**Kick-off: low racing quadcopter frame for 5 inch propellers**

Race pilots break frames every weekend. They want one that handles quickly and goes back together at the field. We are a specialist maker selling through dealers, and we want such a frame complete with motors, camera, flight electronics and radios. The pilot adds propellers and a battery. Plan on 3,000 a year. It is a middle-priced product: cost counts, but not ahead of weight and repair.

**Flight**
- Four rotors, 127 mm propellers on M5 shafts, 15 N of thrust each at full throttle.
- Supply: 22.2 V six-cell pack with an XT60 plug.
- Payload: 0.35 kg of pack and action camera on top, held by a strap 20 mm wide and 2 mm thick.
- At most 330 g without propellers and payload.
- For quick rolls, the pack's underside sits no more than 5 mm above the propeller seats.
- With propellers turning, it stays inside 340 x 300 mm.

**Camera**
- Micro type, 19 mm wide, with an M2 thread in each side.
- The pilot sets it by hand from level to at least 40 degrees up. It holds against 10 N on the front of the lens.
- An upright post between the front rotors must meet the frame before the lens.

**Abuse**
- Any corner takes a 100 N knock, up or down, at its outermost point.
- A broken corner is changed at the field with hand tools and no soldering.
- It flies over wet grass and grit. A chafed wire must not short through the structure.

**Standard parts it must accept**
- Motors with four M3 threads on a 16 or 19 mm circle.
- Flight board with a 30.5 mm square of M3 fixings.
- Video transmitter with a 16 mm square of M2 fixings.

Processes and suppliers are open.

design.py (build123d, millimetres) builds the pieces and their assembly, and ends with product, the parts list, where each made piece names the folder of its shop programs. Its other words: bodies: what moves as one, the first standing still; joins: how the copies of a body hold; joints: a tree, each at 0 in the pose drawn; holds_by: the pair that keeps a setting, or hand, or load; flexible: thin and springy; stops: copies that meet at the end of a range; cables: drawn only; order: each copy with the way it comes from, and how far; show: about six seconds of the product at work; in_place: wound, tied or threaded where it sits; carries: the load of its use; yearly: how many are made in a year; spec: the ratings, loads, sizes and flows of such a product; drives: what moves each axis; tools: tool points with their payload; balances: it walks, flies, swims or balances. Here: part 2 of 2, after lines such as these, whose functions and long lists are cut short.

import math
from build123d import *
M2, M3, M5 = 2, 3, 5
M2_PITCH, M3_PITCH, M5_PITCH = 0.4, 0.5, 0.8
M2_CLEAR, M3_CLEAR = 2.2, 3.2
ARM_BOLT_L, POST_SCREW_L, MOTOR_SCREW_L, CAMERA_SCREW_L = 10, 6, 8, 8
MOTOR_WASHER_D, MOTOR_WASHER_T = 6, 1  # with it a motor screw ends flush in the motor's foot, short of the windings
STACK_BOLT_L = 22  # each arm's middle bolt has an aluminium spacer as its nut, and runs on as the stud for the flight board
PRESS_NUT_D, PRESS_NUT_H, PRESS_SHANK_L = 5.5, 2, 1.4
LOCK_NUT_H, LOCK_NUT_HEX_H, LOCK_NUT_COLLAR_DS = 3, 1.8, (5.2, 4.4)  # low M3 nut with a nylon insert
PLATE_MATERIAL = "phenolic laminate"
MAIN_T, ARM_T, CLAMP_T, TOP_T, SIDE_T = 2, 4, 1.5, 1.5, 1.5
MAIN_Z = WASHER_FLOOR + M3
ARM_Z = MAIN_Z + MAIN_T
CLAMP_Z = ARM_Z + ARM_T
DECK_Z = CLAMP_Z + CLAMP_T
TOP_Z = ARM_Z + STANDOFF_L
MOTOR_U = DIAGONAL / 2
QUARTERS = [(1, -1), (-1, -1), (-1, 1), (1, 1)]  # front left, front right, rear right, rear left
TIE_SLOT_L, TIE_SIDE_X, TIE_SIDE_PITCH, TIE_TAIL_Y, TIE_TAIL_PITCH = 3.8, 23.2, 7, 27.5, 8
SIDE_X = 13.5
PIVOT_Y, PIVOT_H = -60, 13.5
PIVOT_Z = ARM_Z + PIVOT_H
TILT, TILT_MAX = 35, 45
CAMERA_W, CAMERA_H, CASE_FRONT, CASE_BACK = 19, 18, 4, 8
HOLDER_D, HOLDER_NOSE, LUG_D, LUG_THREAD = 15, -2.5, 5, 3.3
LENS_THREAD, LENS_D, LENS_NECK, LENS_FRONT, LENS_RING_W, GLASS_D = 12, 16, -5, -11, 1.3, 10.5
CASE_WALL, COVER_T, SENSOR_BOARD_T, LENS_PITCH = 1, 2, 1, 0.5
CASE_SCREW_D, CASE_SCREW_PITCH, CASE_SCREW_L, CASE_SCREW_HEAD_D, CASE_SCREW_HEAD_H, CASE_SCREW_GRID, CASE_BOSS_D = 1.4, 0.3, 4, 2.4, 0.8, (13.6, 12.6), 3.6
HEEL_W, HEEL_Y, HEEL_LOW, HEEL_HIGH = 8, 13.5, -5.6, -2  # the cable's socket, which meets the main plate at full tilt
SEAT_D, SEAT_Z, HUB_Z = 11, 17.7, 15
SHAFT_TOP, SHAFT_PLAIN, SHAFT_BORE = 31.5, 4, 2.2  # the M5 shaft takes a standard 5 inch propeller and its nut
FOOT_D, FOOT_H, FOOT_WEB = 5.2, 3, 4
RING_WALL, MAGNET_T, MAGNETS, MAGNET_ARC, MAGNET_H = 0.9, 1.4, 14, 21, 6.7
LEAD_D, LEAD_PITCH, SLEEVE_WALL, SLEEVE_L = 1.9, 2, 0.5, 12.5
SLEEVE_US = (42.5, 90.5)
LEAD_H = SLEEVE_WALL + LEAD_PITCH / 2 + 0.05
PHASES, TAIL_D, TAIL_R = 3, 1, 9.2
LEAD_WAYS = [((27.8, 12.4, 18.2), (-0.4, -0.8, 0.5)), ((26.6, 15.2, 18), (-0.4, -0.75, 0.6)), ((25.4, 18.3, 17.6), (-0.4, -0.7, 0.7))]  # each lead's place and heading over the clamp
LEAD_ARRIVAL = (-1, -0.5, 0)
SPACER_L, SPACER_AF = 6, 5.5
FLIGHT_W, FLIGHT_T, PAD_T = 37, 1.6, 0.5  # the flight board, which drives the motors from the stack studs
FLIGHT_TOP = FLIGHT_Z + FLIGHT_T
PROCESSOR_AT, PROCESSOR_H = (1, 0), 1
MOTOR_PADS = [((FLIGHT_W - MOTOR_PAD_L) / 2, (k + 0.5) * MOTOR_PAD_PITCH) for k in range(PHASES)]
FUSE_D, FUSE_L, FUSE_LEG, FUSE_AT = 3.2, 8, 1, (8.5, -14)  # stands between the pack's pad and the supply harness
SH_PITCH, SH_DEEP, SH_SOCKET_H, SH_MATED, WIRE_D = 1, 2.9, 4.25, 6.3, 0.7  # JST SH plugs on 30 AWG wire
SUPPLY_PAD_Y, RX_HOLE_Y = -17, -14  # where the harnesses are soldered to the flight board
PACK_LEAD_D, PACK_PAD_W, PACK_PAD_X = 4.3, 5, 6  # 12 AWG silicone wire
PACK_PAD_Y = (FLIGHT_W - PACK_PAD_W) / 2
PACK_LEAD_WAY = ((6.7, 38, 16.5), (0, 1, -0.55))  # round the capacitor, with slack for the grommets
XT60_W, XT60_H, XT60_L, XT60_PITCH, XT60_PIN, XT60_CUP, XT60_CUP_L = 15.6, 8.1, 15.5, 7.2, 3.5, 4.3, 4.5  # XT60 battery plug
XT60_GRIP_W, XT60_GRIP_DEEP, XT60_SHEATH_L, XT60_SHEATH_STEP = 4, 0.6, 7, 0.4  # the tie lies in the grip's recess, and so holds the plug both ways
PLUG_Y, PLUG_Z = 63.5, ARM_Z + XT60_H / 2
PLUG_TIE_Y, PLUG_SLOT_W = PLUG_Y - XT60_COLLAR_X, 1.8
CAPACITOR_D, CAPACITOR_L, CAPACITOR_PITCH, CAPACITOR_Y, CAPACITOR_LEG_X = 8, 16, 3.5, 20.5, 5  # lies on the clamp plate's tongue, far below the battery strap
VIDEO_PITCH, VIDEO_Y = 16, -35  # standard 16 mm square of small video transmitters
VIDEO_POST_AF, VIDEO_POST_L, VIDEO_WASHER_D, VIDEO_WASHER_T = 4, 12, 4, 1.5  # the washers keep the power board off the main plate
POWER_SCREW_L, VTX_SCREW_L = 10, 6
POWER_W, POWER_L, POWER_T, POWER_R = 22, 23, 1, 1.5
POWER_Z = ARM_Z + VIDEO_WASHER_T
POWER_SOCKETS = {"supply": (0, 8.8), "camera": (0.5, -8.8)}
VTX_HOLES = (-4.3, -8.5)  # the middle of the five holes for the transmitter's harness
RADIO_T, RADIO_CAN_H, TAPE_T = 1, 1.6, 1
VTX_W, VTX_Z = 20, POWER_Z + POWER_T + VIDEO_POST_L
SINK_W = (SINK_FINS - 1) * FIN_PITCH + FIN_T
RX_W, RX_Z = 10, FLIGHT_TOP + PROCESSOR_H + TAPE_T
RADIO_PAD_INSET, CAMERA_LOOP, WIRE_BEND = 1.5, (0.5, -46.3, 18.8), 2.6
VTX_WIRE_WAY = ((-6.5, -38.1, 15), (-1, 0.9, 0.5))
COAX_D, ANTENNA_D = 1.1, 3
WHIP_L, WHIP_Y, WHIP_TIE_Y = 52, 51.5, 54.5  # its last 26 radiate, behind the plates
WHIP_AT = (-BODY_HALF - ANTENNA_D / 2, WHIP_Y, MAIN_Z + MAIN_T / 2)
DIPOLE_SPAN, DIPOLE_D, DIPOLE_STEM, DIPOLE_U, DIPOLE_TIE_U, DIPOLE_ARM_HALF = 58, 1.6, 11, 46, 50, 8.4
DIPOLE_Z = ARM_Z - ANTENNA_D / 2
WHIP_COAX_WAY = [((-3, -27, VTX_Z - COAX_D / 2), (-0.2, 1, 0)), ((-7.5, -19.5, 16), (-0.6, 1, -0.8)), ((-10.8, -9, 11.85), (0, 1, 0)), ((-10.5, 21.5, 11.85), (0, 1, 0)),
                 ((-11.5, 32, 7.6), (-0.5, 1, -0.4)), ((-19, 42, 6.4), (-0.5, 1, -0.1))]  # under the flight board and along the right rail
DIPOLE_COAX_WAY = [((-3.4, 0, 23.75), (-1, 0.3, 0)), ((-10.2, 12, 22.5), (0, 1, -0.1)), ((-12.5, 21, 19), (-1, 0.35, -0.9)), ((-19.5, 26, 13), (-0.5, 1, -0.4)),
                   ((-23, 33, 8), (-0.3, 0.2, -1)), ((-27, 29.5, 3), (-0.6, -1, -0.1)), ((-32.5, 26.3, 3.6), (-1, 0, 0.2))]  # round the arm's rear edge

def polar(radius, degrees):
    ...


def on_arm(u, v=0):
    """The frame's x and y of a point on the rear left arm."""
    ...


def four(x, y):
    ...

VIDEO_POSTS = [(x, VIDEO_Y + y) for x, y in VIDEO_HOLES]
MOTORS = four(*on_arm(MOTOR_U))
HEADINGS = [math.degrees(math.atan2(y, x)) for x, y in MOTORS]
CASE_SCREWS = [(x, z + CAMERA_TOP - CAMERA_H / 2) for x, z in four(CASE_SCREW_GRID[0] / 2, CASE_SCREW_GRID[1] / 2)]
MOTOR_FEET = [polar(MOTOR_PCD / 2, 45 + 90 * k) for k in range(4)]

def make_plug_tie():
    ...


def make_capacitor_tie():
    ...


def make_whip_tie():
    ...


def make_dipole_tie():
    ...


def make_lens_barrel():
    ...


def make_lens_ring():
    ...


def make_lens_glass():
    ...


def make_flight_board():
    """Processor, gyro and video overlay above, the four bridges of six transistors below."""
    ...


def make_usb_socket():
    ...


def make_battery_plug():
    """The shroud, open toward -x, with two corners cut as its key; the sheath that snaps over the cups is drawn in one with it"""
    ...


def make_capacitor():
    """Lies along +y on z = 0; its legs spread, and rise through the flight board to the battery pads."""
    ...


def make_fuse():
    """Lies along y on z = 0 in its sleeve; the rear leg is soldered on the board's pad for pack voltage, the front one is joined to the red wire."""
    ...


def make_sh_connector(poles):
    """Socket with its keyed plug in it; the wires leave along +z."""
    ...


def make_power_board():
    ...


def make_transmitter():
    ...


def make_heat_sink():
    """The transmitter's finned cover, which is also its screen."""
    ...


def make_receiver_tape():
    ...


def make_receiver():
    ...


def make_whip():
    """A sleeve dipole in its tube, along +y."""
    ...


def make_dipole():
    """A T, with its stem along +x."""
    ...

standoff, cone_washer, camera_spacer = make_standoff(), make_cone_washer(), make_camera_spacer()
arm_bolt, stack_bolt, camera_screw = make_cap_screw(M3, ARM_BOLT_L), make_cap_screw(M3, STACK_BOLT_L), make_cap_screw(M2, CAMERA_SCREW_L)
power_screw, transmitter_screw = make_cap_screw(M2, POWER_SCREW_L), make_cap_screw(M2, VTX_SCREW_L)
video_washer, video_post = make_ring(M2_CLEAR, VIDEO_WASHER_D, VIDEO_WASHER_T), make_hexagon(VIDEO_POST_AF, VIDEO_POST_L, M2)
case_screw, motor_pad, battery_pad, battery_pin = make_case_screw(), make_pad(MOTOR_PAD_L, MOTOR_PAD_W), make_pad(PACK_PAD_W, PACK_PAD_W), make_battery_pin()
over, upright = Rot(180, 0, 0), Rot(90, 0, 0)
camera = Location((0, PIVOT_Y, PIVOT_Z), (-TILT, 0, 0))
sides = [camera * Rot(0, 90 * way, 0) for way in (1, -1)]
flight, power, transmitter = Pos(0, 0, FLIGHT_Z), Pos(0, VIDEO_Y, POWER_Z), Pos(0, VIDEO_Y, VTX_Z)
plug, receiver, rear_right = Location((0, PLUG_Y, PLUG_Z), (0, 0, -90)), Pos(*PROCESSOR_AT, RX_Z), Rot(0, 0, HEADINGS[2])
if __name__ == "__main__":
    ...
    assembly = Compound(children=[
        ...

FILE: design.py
        camera * make_lens_barrel(),  # Lens barrel-1
        camera * make_lens_ring(),  # Lens ring-1
        camera * make_lens_glass(),  # Lens glass-1
        *[side * Pos(0, 0, CAMERA_W / 2) * camera_spacer for side in sides],  # Camera spacer
        *[side * Pos(0, 0, SIDE_X + SIDE_T) * camera_screw for side in sides],  # Camera screw
        flight * make_flight_board(),  # Flight board-1
        *[Pos(x, y, FLIGHT_TOP) * motor_pad for pad in MOTOR_PADS for x, y in four(*pad)],  # Motor pad
        *[Pos(way * PACK_PAD_X, PACK_PAD_Y, FLIGHT_TOP) * battery_pad for way in (1, -1)],  # Battery pad
        flight * Location((-FLIGHT_W / 2, 0, 0), (0, 180, 0)) * make_usb_socket(),  # USB socket-1
        Pos(*FUSE_AT, FLIGHT_TOP) * make_fuse(),  # Supply fuse-1
        Pos(0, CAPACITOR_Y, DECK_Z) * make_capacitor(),  # Capacitor-1
        Pos(0, TIE_TAIL_Y) * upright * make_capacitor_tie(),  # Capacitor tie-1
        plug * make_battery_plug(),  # Battery plug-1
        *[plug * Pos(0, way * XT60_PITCH / 2) * battery_pin for way in (1, -1)],  # Battery pin
        Pos(0, PLUG_TIE_Y) * upright * make_plug_tie(),  # Plug tie-1
        *[Pos(x, y, MAIN_Z) * over * power_screw for x, y in VIDEO_POSTS],  # Power board screw
        *[Pos(x, y, ARM_Z) * video_washer for x, y in VIDEO_POSTS],  # Video washer
        *[Pos(x, y, POWER_Z + POWER_T) * video_post for x, y in VIDEO_POSTS],  # Video standoff
        *[Pos(x, y, VTX_Z + RADIO_T) * transmitter_screw for x, y in VIDEO_POSTS],  # Transmitter screw
        power * make_power_board(),  # Power board-1
        power * Pos(*POWER_SOCKETS["supply"], POWER_T) * make_sh_connector(6),  # Supply connector-1
        power * Pos(*POWER_SOCKETS["camera"], POWER_T) * make_sh_connector(3),  # Camera connector-1
        transmitter * make_transmitter(),  # Video transmitter-1
        transmitter * Pos(0, 0, RADIO_T) * make_heat_sink(),  # Transmitter heat sink-1
        transmitter * Location((-SINK_W / 2, 0, RADIO_T + SH_DEEP / 2), (0, -90, 90)) * make_sh_connector(5),  # Transmitter connector-1
        Pos(*WHIP_AT) * make_whip(),  # Video antenna-1
        Pos(0, WHIP_TIE_Y) * upright * make_whip_tie(),  # Whip tie-1
        receiver * make_receiver_tape(),  # Radio tape-1
        receiver * make_receiver(),  # Receiver-1
        rear_right * Pos(DIPOLE_U, 0, DIPOLE_Z) * make_dipole(),  # Receiver antenna-1
        rear_right * Location((DIPOLE_TIE_U, 0, 0), (0, 0, -90)) * upright * make_dipole_tie(),  # Dipole tie-1
    ])


def thread(male, d, pitch, start, end):
    return {"male": male, "d": d, "pitch": pitch, "from": list(start), "to": list(end)}


def copies(name, count, first=1):
    return [f"{name}-{k}" for k in range(first, first + count)]


def of_motor(k, pieces):
    return [copy for name, count in pieces.items() for copy in copies(name, count, k * count + 1)]


ROTORS = ["front left rotor", "front right rotor", "rear right rotor", "rear left rotor"]
FIXED = {"Motor base": 1, "Motor stator": 1, "Motor windings": 1, "Motor bearing outer ring": 2}
TURNING = {"Motor ring": 1, "Motor magnet": MAGNETS, "Motor cap": 1, "Motor shaft": 1, "Motor bearing inner ring": 2, "Motor shim": 1, "Motor end screw": 1}
CAMERA_UNIT = ["Camera case-1", "Camera board-1", "Camera cover-1", "Lens barrel-1", "Lens ring-1", "Lens glass-1", *copies("Case screw", 4)]
MOTOR = "brushless outrunner motor 2306, 1600 KV, 25.2 V 35 A, shaft M5"
CAMERA = "micro FPV camera 19 mm, 2.1 mm lens, 4.5 to 25 V, 0.5 W"  # its M2 side threads are brass inserts, drawn as part of the case
LOCKED = "with thread lock"  # M3 screws are tightened to 0.5 N m, all into metal; the camera screws to 0.1; the video boards' M2 screws, which the nylon locks, to 0.04
FLIGHT = "flight controller with gyro and four 40 A speed controllers, 30.5 mm, 25.2 V"
TRANSMITTER = "video transmitter 5.8 GHz 200 mW with heat sink and serial control, 16 x 16 mounting, 9 V 1.5 W"  # the flight board holds it at 25 mW until the motors are armed
XT60 = "XT60 battery plug, male, with sheath, 60 A"
TIES = {"Plug tie": ["Battery plug-1", "Main plate-1"], "Capacitor tie": ["Capacitor-1", "Clamp plate-1"],
        "Whip tie": ["Video antenna-1", "Main plate-1"], "Dipole tie": ["Receiver antenna-1", "Arm-3"]}
CARBON, RED = "#414143 plastic", "#dc2846 anodised"
ABOVE, BELOW = [0, 0, 1], [0, 0, -1]
SPIN = [1, -1, 1, -1]  # diagonal rotors turn the same way
ROTOR_TORQUE, ROTOR_PEAK, ROTOR_RPM = 0.09, 0.2, 29000  # 1600 KV at 15 A and at 35 A
THRUST, PAYLOAD_KG = 15, 0.35  # newtons a motor with the pilot's 5 inch propeller; battery and action camera
GRAMS = 325


def cable(d, colour, way):
    """A wire that is fast to the frame, through (point, heading)."""
    return {"d": d, "finish": f"{colour} rubber", "through": [["frame", list(at), list(heading)] for at, heading in way]}


def mirrored(way, sx, sy):
    return [((sx * x, sy * y, z), (sx * a, sy * b, c)) for (x, y, z), (a, b, c) in way]


def motor_lead(quarter, k):
    """The motor's own lead, in one length: from a phase's tail through both sleeves and over the clamp to its pad, where it is soldered in place."""
    v = (k - 1) * LEAD_PITCH
    along_arm = [((*on_arm(u, v), CLAMP_Z + LEAD_H), (*on_arm(-1), 0)) for u in (MOTOR_U - TAIL_R, SLEEVE_US[1], SLEEVE_US[0] + SLEEVE_L, SLEEVE_US[0])]
    pad = ((*MOTOR_PADS[k], FLIGHT_TOP + PAD_T + LEAD_D / 2), LEAD_ARRIVAL)
    return cable(LEAD_D, "black", mirrored([*along_arm, LEAD_WAYS[k], pad], *quarter))


def pack_lead(colour, side):
    pad = ((PACK_PAD_X, PACK_PAD_Y, FLIGHT_TOP + PAD_T + PACK_LEAD_D / 2), BACK)
    into_cup = [((XT60_PITCH / 2, PLUG_Y - length, PLUG_Z), BACK) for length in (XT60_SHEATH_L, XT60_CUP_L)]
    return cable(PACK_LEAD_D, colour, mirrored([pad, PACK_LEAD_WAY, *into_cup], side, 1))


def harness(colours, *way, across=(1, 0, 0)):
    """Wires side by side at the plugs' pitch; each point of the way is (body, middle, heading)."""
    return [{"d": WIRE_D, "finish": f"{colour} rubber",
             "through": [[body, list(Vector(at) + Vector(across) * (k - (len(colours) - 1) / 2) * SH_PITCH), list(heading)] for body, at, heading in way]} for k, colour in enumerate(colours)]


def on_camera(y, z):
    return tuple(Vector(0, y, z).rotate(Axis.X, -TILT))


def power_plug(name, poles_aside=0):
    x, y = POWER_SOCKETS[name]
    return x + poles_aside * SH_PITCH, VIDEO_Y + y, POWER_Z + POWER_T + SH_MATED


BACK, AHEAD, LEFT, RIGHT = [0, 1, 0], [0, -1, 0], [1, 0, 0], [-1, 0, 0]
RX_PAD = PROCESSOR_AT[0], PROCESSOR_AT[1] - RX_W / 2 + RADIO_PAD_INSET, RX_Z + RADIO_T + WIRE_D / 2
VTX_PLUG = -SINK_W / 2 - SH_MATED, VIDEO_Y, VTX_Z + RADIO_T + SH_DEEP / 2
CAMERA_PLUG = tuple(Vector(0, PIVOT_Y, PIVOT_Z) + Vector(on_camera(HEEL_Y - 1.5, HEEL_HIGH)))
DIPOLE_FEED = mirrored([((*on_arm(DIPOLE_U), DIPOLE_Z), (*on_arm(1), 0))], *QUARTERS[2])

# Supply rails
#   22.2 V (25.2 V full), 60 A lasting and 140 A peak: the pilot's six-cell pack, through the XT60 plug and two 12 AWG leads, to the flight board; the capacitor lies across it.
#     This rail has no fuse, since a blown one would drop the aircraft: the flight board limits the current and warns of low volts.
#   22.2 V, 1 A: from that rail through the supply fuse, which is soldered to the flight board and so guards the whole supply harness, to the power board (0.11 A).
#   5 V, 0.5 A: the flight board's converter, for its processor and gyro, and for the receiver (0.04 A).
#   9 V, 0.5 A: the power board's step-down converter; filtered, for the video transmitter (0.17 A) and the camera (0.1 A at most).
#   5 V, 0.15 A: the power board's linear regulator, behind the 9 V filter, for the microphone (0.005 A).
# Plugs
#   No two are alike: supply 6 poles (one empty between plus and ground), transmitter 5, camera 3. The supply's is the widest and enters no other socket,
#   and the other two are dead until it is in its own. Supply and transmitter harnesses are soldered at their sources, the receiver's at both ends.
# Drivers and inputs
#   Each motor (35 A peak): one 40 A bridge on the flight board, by three unbroken 20 AWG leads. The bridge brakes it and senses its back-EMF: there is no brake or encoder.
#   Gyro: on the flight board. Receiver: 5 V, ground and two serial wires to the flight board, and a coaxial lead to its dipole.
#   Camera: 9 V, ground and video to the power board; the video goes on to the flight board's overlay and back, and with the sound to the transmitter and its whip.
#   Transmitter: its power and channel are set from a serial port of the flight board, by the blue wires and a track across the power board.
#   Stop: the radio's arming switch, or loss of signal, shuts all four bridges; pulling the pack's plug at the tail cuts everything.
cables = [
    *[motor_lead(quarter, k) for quarter in QUARTERS for k in range(PHASES)],
    pack_lead("red", -1), pack_lead("black", 1),
    cable(WIRE_D, "red", [(power_plug("supply", 2.5), ABOVE), ((FUSE_AT[0], FUSE_AT[1] - FUSE_L / 2, FLIGHT_TOP + FUSE_D / 2), BACK)]),
    *harness(["blue", "white", "yellow", "black"], ("frame", power_plug("supply", -1), ABOVE), ("frame", (-SH_PITCH, -FLIGHT_W / 2 - 1, FLIGHT_TOP + WIRE_D), BACK),
             ("frame", (-SH_PITCH, SUPPLY_PAD_Y, FLIGHT_TOP + WIRE_D / 2), (0, 1, -0.2))),
    *harness(["green", "white", "blue", "black", "orange"], ("frame", (VTX_HOLES[0], VIDEO_Y + VTX_HOLES[1], POWER_Z + POWER_T), ABOVE), ("frame", *VTX_WIRE_WAY),
             ("frame", (VTX_PLUG[0] - WIRE_BEND, VIDEO_Y, VTX_PLUG[2] - WIRE_BEND), ABOVE), ("frame", VTX_PLUG, LEFT), across=BACK),
    *harness(["red", "black", "green", "white"], ("frame", RX_PAD, AHEAD), ("frame", (RX_PAD[0], RX_HOLE_Y + RX_PAD[2] - FLIGHT_TOP, RX_PAD[2]), AHEAD), ("frame", (RX_PAD[0], RX_HOLE_Y, FLIGHT_TOP), BELOW)),
    *harness(["yellow", "black", "red"], ("camera", CAMERA_PLUG, on_camera(0, 1)), ("frame", CAMERA_LOOP, BACK),
             ("frame", (*power_plug("camera")[:2], CAMERA_LOOP[2] - WIRE_BEND), BELOW), ("frame", power_plug("camera"), BELOW)),
    cable(COAX_D, "black", [*WHIP_COAX_WAY, (WHIP_AT, BACK)]),
    cable(COAX_D, "black", DIPOLE_COAX_WAY + DIPOLE_FEED),
]

product = {
    "name": "Low 5 inch FPV quadcopter frame",
    "yearly": 3000,
    "pieces": {
        "Arm": {"folder": "arm", "material": "FR4", "finish": CARBON},  # cut along the weave
        "Main plate": {"folder": "main_plate", "material": PLATE_MATERIAL, "finish": CARBON},
        "Clamp plate": {"folder": "clamp_plate", "material": PLATE_MATERIAL, "finish": CARBON},
        "Top plate": {"folder": "top_plate", "material": PLATE_MATERIAL, "finish": CARBON},
        "Camera plate": {"folder": "camera_plate", "material": PLATE_MATERIAL, "finish": CARBON},
        "Standoff": {"folder": "standoff", "material": "aluminium 6061-T6", "finish": "black anodised"},
        "Cone washer": {"folder": "cone_washer", "material": "aluminium 6061-T6", "finish": "black anodised"},
        "Camera spacer": {"folder": "camera_spacer", "material": "aluminium 6061-T6", "finish": "black anodised"},
        "Power board": {"folder": "power_board", "material": "FR4", "finish": "black plastic"},
        "Radio tape": {"bought": "double-sided foam tape 10 x 10 x 1", "material": "foam", "finish": "black rubber", "grams": 0.02},
        "Arm bolt": {"bought": f"ISO4762 M3x{ARM_BOLT_L} {LOCKED}", "finish": "zinc steel"},
        "Stack bolt": {"bought": f"ISO4762 M3x{STACK_BOLT_L} {LOCKED}", "finish": "blackened steel"},
        "Power board screw": {"bought": f"ISO4762 M2x{POWER_SCREW_L}", "finish": "blackened steel"},
        "Transmitter screw": {"bought": f"ISO4762 M2x{VTX_SCREW_L}", "finish": "blackened steel"},
        "Video washer": {"bought": f"nylon washer M2, {M2_CLEAR} x {VIDEO_WASHER_D} x {VIDEO_WASHER_T}", "material": "PA6", "finish": "black plastic", "grams": 0.02},
        "Video standoff": {"bought": f"hexagon standoff M2 x {VIDEO_POST_L}, tapped through, nylon", "material": "PA6", "finish": "black plastic", "grams": 0.15,
                           "threads": [thread(False, M2, M2_PITCH, (0, 0, 0), (0, 0, VIDEO_POST_L))]},
        "Camera screw": {"bought": f"ISO4762 M2x{CAMERA_SCREW_L} with nylon patch", "finish": "stainless steel"},  # fitted dry, since the camera's case is ABS
        **{name: {"bought": f"ISO7380 M3x{POST_SCREW_L} {LOCKED}", "finish": "zinc steel"} for name in ("Bottom screw", "Top screw")},
        "Motor screw": {"bought": f"ISO7380 M3x{MOTOR_SCREW_L} {LOCKED}", "finish": "zinc steel"},
        "Motor washer": {"bought": f"aluminium washer M3, {M3_CLEAR} x {MOTOR_WASHER_D} x {MOTOR_WASHER_T}", "material": "aluminium 6061-T6", "finish": "black anodised", "grams": 0.05},
        "Press nut": {"bought": "broaching press nut M3, knurled shank", "material": "stainless steel 303", "finish": "stainless steel", "grams": 0.35,
                      "threads": [thread(False, M3, M3_PITCH, (0, 0, PRESS_NUT_H), (0, 0, -PRESS_SHANK_L))]},
        "Stack spacer": {"bought": f"hexagon standoff M3 x {SPACER_L}, tapped through, aluminium", "material": "aluminium 6061-T6", "finish": "black anodised", "grams": 0.3,
                         "threads": [thread(False, M3, M3_PITCH, (0, 0, 0), (0, 0, SPACER_L))]},
        "Stack nut": {"bought": "low lock nut M3 with nylon insert, 3 high", "material": "cold-heading steel C10C", "finish": "blackened steel", "grams": 0.35,
                      "threads": [thread(False, M3, M3_PITCH, (0, 0, 0), (0, 0, LOCK_NUT_H))]},
        "Grommet": {"bought": "damping grommet M3 for a 4 mm hole, silicone 40 Shore A", "material": "silicone", "finish": "black rubber", "grams": 0.09},
        "Motor base": {"bought": MOTOR, "material": "aluminium 7075-T6", "finish": RED, "grams": 2.1,
                       "threads": [thread(False, M3, M3_PITCH, (x, y, 0), (x, y, FOOT_H)) for x, y in MOTOR_FEET]},
        "Motor stator": {"bought": MOTOR, "material": "electrical steel M270-35A", "finish": "blackened steel", "grams": 7.5},
        "Motor windings": {"bought": MOTOR, "material": "copper", "finish": "#e09a32 paint", "grams": 6.5},
        "Motor bearing outer ring": {"bought": MOTOR, "material": "bearing steel 100Cr6", "finish": "steel", "grams": 0.7},
        "Motor bearing inner ring": {"bought": MOTOR, "material": "bearing steel 100Cr6", "finish": "steel", "grams": 0.3},
        "Motor ring": {"bought": MOTOR, "material": "mild steel S235", "finish": "black paint", "grams": 4.4},
        "Motor magnet": {"bought": MOTOR, "material": "neodymium N52H", "finish": "nickel", "grams": 0.32},
        "Motor cap": {"bought": MOTOR, "material": "aluminium 7075-T6", "finish": RED, "grams": 1.9},
        "Motor shaft": {"bought": MOTOR, "material": "titanium", "finish": "stainless steel", "grams": 1.6,
                        "threads": [thread(True, M5, M5_PITCH, (0, 0, SEAT_Z + SHAFT_PLAIN), (0, 0, SHAFT_TOP))]},
        "Motor shim": {"bought": MOTOR, "material": "brass C260", "finish": "brass", "grams": 0.06},
        "Motor end screw": {"bought": MOTOR, "material": "stainless steel 304", "finish": "stainless steel", "grams": 0.3},
        "Lead sleeve": {"bought": "heat-shrink sleeve 6 mm, 12.5 long", "material": "polyolefin", "finish": "black rubber", "grams": 0.1},
        "Camera case": {"bought": CAMERA, "material": "ABS", "finish": "#e02a2e plastic", "grams": 1.3,
                        "threads": [thread(False, M2, M2_PITCH, (way * CAMERA_W / 2, 0, 0), (way * (CAMERA_W / 2 - LUG_THREAD), 0, 0)) for way in (1, -1)]
                        + [thread(False, CASE_SCREW_D, CASE_SCREW_PITCH, (x, CASE_BACK - SENSOR_BOARD_T, z), (x, CASE_FRONT + CASE_WALL / 2, z)) for x, z in CASE_SCREWS]
                        + [thread(False, LENS_THREAD, LENS_PITCH, (0, HOLDER_NOSE, 0), (0, CASE_FRONT + CASE_WALL, 0))]},
        "Case screw": {"bought": CAMERA, "material": "stainless steel 304", "finish": "blackened steel", "grams": 0.06,
                       "threads": [thread(True, CASE_SCREW_D, CASE_SCREW_PITCH, (0, 0, 0), (0, 0, -CASE_SCREW_L))]},
        "Camera board": {"bought": CAMERA, "material": "FR4", "finish": "green plastic", "grams": 1.2},
        "Camera cover": {"bought": CAMERA, "material": "ABS", "finish": "black plastic", "grams": 0.7},
        "Lens barrel": {"bought": CAMERA, "material": "aluminium 6061-T6", "finish": "black anodised", "grams": 3.2,
                        "threads": [thread(True, LENS_THREAD, LENS_PITCH, (0, HOLDER_NOSE, 0), (0, CASE_FRONT, 0))]},
        "Lens ring": {"bought": CAMERA, "material": "aluminium 6061-T6", "finish": "aluminium", "grams": 0.1},
        "Lens glass": {"bought": CAMERA, "material": "glass", "finish": "#3c4630 plastic", "grams": 0.7},
        "Flight board": {"bought": FLIGHT, "material": "FR4", "finish": "black plastic", "grams": 10},
        "Motor pad": {"bought": FLIGHT, "material": "copper", "finish": "tin", "grams": 0.04},
        "Battery pad": {"bought": FLIGHT, "material": "copper", "finish": "tin", "grams": 0.1},
        "USB socket": {"bought": FLIGHT, "material": "stainless steel 304", "finish": "stainless steel", "grams": 0.3},
        "Supply fuse": {"bought": "axial fuse 1 A 125 V, breaks 300 A, sleeved", "material": "polyolefin", "finish": "black rubber", "grams": 0.2},
        "Battery plug": {"bought": XT60, "material": "PA6", "finish": "black plastic", "grams": 1.6},
        "Battery pin": {"bought": XT60, "material": "brass C360", "finish": "gold", "grams": 1.2},
        "Capacitor": {"bought": "electrolytic capacitor 470 uF 35 V, low ESR, 8 x 16", "material": "aluminium", "finish": "black plastic", "grams": 1.3},
        "Supply connector": {"bought": "JST SH 6-pole socket with plug, 1 A", "material": "PA6", "finish": "white plastic", "grams": 0.12},
        "Camera connector": {"bought": "JST SH 3-pole socket with plug, 1 A", "material": "PA6", "finish": "white plastic", "grams": 0.08},
        "Video transmitter": {"bought": TRANSMITTER, "material": "FR4", "finish": "black plastic", "grams": 1.6},
        "Transmitter heat sink": {"bought": TRANSMITTER, "material": "aluminium 6063-T6", "finish": "black anodised", "grams": 1.2},
        "Transmitter connector": {"bought": TRANSMITTER, "material": "PA6", "finish": "white plastic", "grams": 0.1},
        "Video antenna": {"bought": "whip antenna 5.8 GHz in a 3 mm tube, on a coaxial lead with U.FL plug", "material": "PP", "finish": "black plastic", "grams": 0.7},
        "Receiver": {"bought": "radio control receiver 2.4 GHz with U.FL antenna socket, 5 V 0.2 W", "material": "FR4", "finish": "black plastic", "grams": 0.6},
        "Receiver antenna": {"bought": "T dipole antenna 2.4 GHz, on a coaxial lead with U.FL plug", "material": "TPU", "finish": "black rubber", "grams": 0.7},
        "Plug tie": {"bought": "cable tie 3.6 x 140, nylon, 180 N", "material": "pa66", "finish": "black plastic", "grams": 0.45, "flexible": True},
        **{name: {"bought": "cable tie 2.5 x 100, nylon, 80 N", "material": "pa66", "finish": "black plastic", "grams": 0.2, "flexible": True} for name in ("Capacitor tie", "Whip tie", "Dipole tie")},
    },
    "bodies": {
        "frame": ["Main plate-1"],
        **{name: of_motor(k, TURNING) for k, name in enumerate(ROTORS)},
        "camera": CAMERA_UNIT + copies("Camera spacer", 2) + copies("Camera screw", 2),
    },
    "joins": [
        *[[nut, "Clamp plate-1", "press"] for nut in copies("Press nut", 8)],
        *[[part, "Flight board-1", "solder"] for part in ("Capacitor-1", "Supply fuse-1")],
        *[[f"{name} connector-1", "Power board-1", "solder"] for name in ("Supply", "Camera")],
        ["Lens glass-1", "Lens barrel-1", "glue"], ["Lens ring-1", "Lens barrel-1", "glue"],
        ["Radio tape-1", "Flight board-1", "glue"], ["Receiver-1", "Radio tape-1", "glue"],
        *[[f"{tie}-1", held, "tie"] for tie, bundle in TIES.items() for held in bundle],
    ],
    "joints": [
        *[{"name": name, "type": "hinge", "on": "frame", "moves": name, "at": [x, y, CLAMP_Z], "axis": [0, 0, spin]} for name, (x, y), spin in zip(ROTORS, MOTORS, SPIN)],
        {"name": "camera tilt", "type": "hinge", "on": "frame", "moves": "camera", "at": [0, PIVOT_Y, PIVOT_Z], "axis": RIGHT, "range": [-TILT, TILT_MAX - TILT],
         "holds_by": ["Camera spacer-1", "Camera plate-1"]},
    ],
    "stops": [{"joint": "camera tilt", "at": -TILT, "between": ["Camera case-1", "Top plate-1"]},
              {"joint": "camera tilt", "at": TILT_MAX - TILT, "between": ["Camera cover-1", "Main plate-1"]}],
    "drives": [{"joint": name, "by": [f"Motor stator-{k}", f"Motor ring-{k}"], "rated": ROTOR_TORQUE, "peak": ROTOR_PEAK, "speed": ROTOR_RPM * 6, "brake": False} for k, name in enumerate(ROTORS, 1)],
    "tools": [{"on": "Top plate-1", "at": [0, 0, TOP_Z + TOP_T], "payload_kg": PAYLOAD_KG}],
    "balances": True,  # it flies, once the pilot has fitted propellers and a pack
    "cables": cables,
    "order": [
        {"put": ["Main plate-1"]},
        *[{"put": [copy], "from": ABOVE, "travel": 10} for copy in copies("Arm", 4)],
        {"group": "clamp", "steps": [{"put": ["Clamp plate-1"]}, {"put": copies("Press nut", 8), "from": ABOVE, "travel": 5}]},
        {"put": ["@clamp"], "from": ABOVE, "travel": 10},
        {"put": copies("Cone washer", 12), "from": BELOW, "travel": 5},
        {"put": copies("Arm bolt", 8), "from": BELOW, "travel": 15},
        {"put": copies("Stack bolt", 4), "from": BELOW, "travel": 25},
        {"put": copies("Stack spacer", 4), "from": ABOVE, "travel": 15},
        {"put": copies("Standoff", 8), "from": ABOVE, "travel": 15},
        {"put": copies("Bottom screw", 8), "from": BELOW, "travel": 10},
        *[{"put": of_motor(k, FIXED | TURNING), "from": ABOVE, "travel": 10} for k in range(4)],
        {"put": copies("Motor washer", 16), "from": BELOW, "travel": 5},
        {"put": copies("Motor screw", 16), "from": BELOW, "travel": 10},
        *[{"put": copies("Lead sleeve", 2, 2 * k + 1), "from": [*polar(-1, heading), 0.2], "travel": 10} for k, heading in enumerate(HEADINGS)],  # slid over the leads' free ends

        {"group": "flight board", "steps": [  # the pack's leads and the supply and receiver harnesses are soldered on here, on the bench
            {"put": ["Flight board-1", "USB socket-1", *copies("Motor pad", 12), *copies("Battery pad", 2)]},
            {"put": ["Capacitor-1"], "from": BELOW, "travel": 10},
            {"put": ["Supply fuse-1"], "from": ABOVE, "travel": 10},
            {"put": copies("Grommet", 4), "from": ABOVE, "travel": 10},
            {"put": ["Radio tape-1"], "from": ABOVE, "travel": 10},
            {"put": ["Receiver-1"], "from": ABOVE, "travel": 10}]},
        {"put": ["@flight board"], "from": ABOVE, "travel": 25},
        {"put": copies("Stack nut", 4), "from": ABOVE, "travel": 10},  # then the motors' leads are soldered, from above
        {"put": ["Battery plug-1", *copies("Battery pin", 2)], "from": ABOVE, "travel": 25},
        {"put": ["Video antenna-1"], "from": RIGHT, "travel": 5},
        {"put": ["Receiver antenna-1"], "from": BELOW, "travel": 10},
        *[{"put": [f"{tie}-1"], "in_place": "tied"} for tie in TIES],
        {"group": "power board", "steps": [
            {"put": ["Power board-1"]},
            {"put": ["Supply connector-1", "Camera connector-1"], "from": ABOVE, "travel": 5}]},
        {"put": copies("Power board screw", 4), "from": BELOW, "travel": 15},
        {"put": copies("Video washer", 4), "from": ABOVE, "travel": 10},
        {"put": ["@power board"], "from": ABOVE, "travel": 25},
        {"put": copies("Video standoff", 4), "from": ABOVE, "travel": 20},
        {"group": "camera", "steps": [
            {"put": CAMERA_UNIT},
            *[{"put": [f"{name}-{k}"], "from": [way, 0, 0], "travel": 10} for k, way in ((1, 1), (2, -1)) for name in ("Camera spacer", "Camera plate", "Camera screw")]]},
        {"put": ["@camera"], "from": ABOVE, "travel": 30},  # then the supply and the camera are plugged in, from above
        {"put": ["Video transmitter-1", "Transmitter heat sink-1", "Transmitter connector-1"], "from": ABOVE, "travel": 15},  # its harness is plugged in before it is set down
        {"put": copies("Transmitter screw", 4), "from": ABOVE, "travel": 10},
        {"put": ["Top plate-1"], "from": ABOVE, "travel": 15},
        {"put": copies("Top screw", 8), "from": ABOVE, "travel": 10},
    ],
    "show": [
        {"move": {"camera tilt": -TILT}, "seconds": 0.8},
        {"move": {"camera tilt": TILT_MAX - TILT}, "seconds": 0.8},
        {"move": {"camera tilt": 0, **dict.fromkeys(ROTORS, 180)}, "seconds": 0.8},
        {"move": dict.fromkeys(ROTORS, 1080), "seconds": 2, "steady": True},
        {"move": dict(zip(ROTORS, (2160, 1440, 2160, 1440))), "seconds": 1.8, "steady": True},
    ],
    "carries": [{"on": ["Top plate-1"], "newtons": round(len(ROTORS) * THRUST * PAYLOAD_KG / (PAYLOAD_KG + GRAMS / 1000))}],  # the payload at full thrust
    "spec": {
        "grams": GRAMS,
        "volts": 22.2,
        "mates": [[shaft, "M5"] for shaft in copies("Motor shaft", 4)],  # the pilot's propeller nuts
        "loads": [{"on": base, "newtons": THRUST, "way": ABOVE} for base in copies("Motor base", 4)],
    },
}
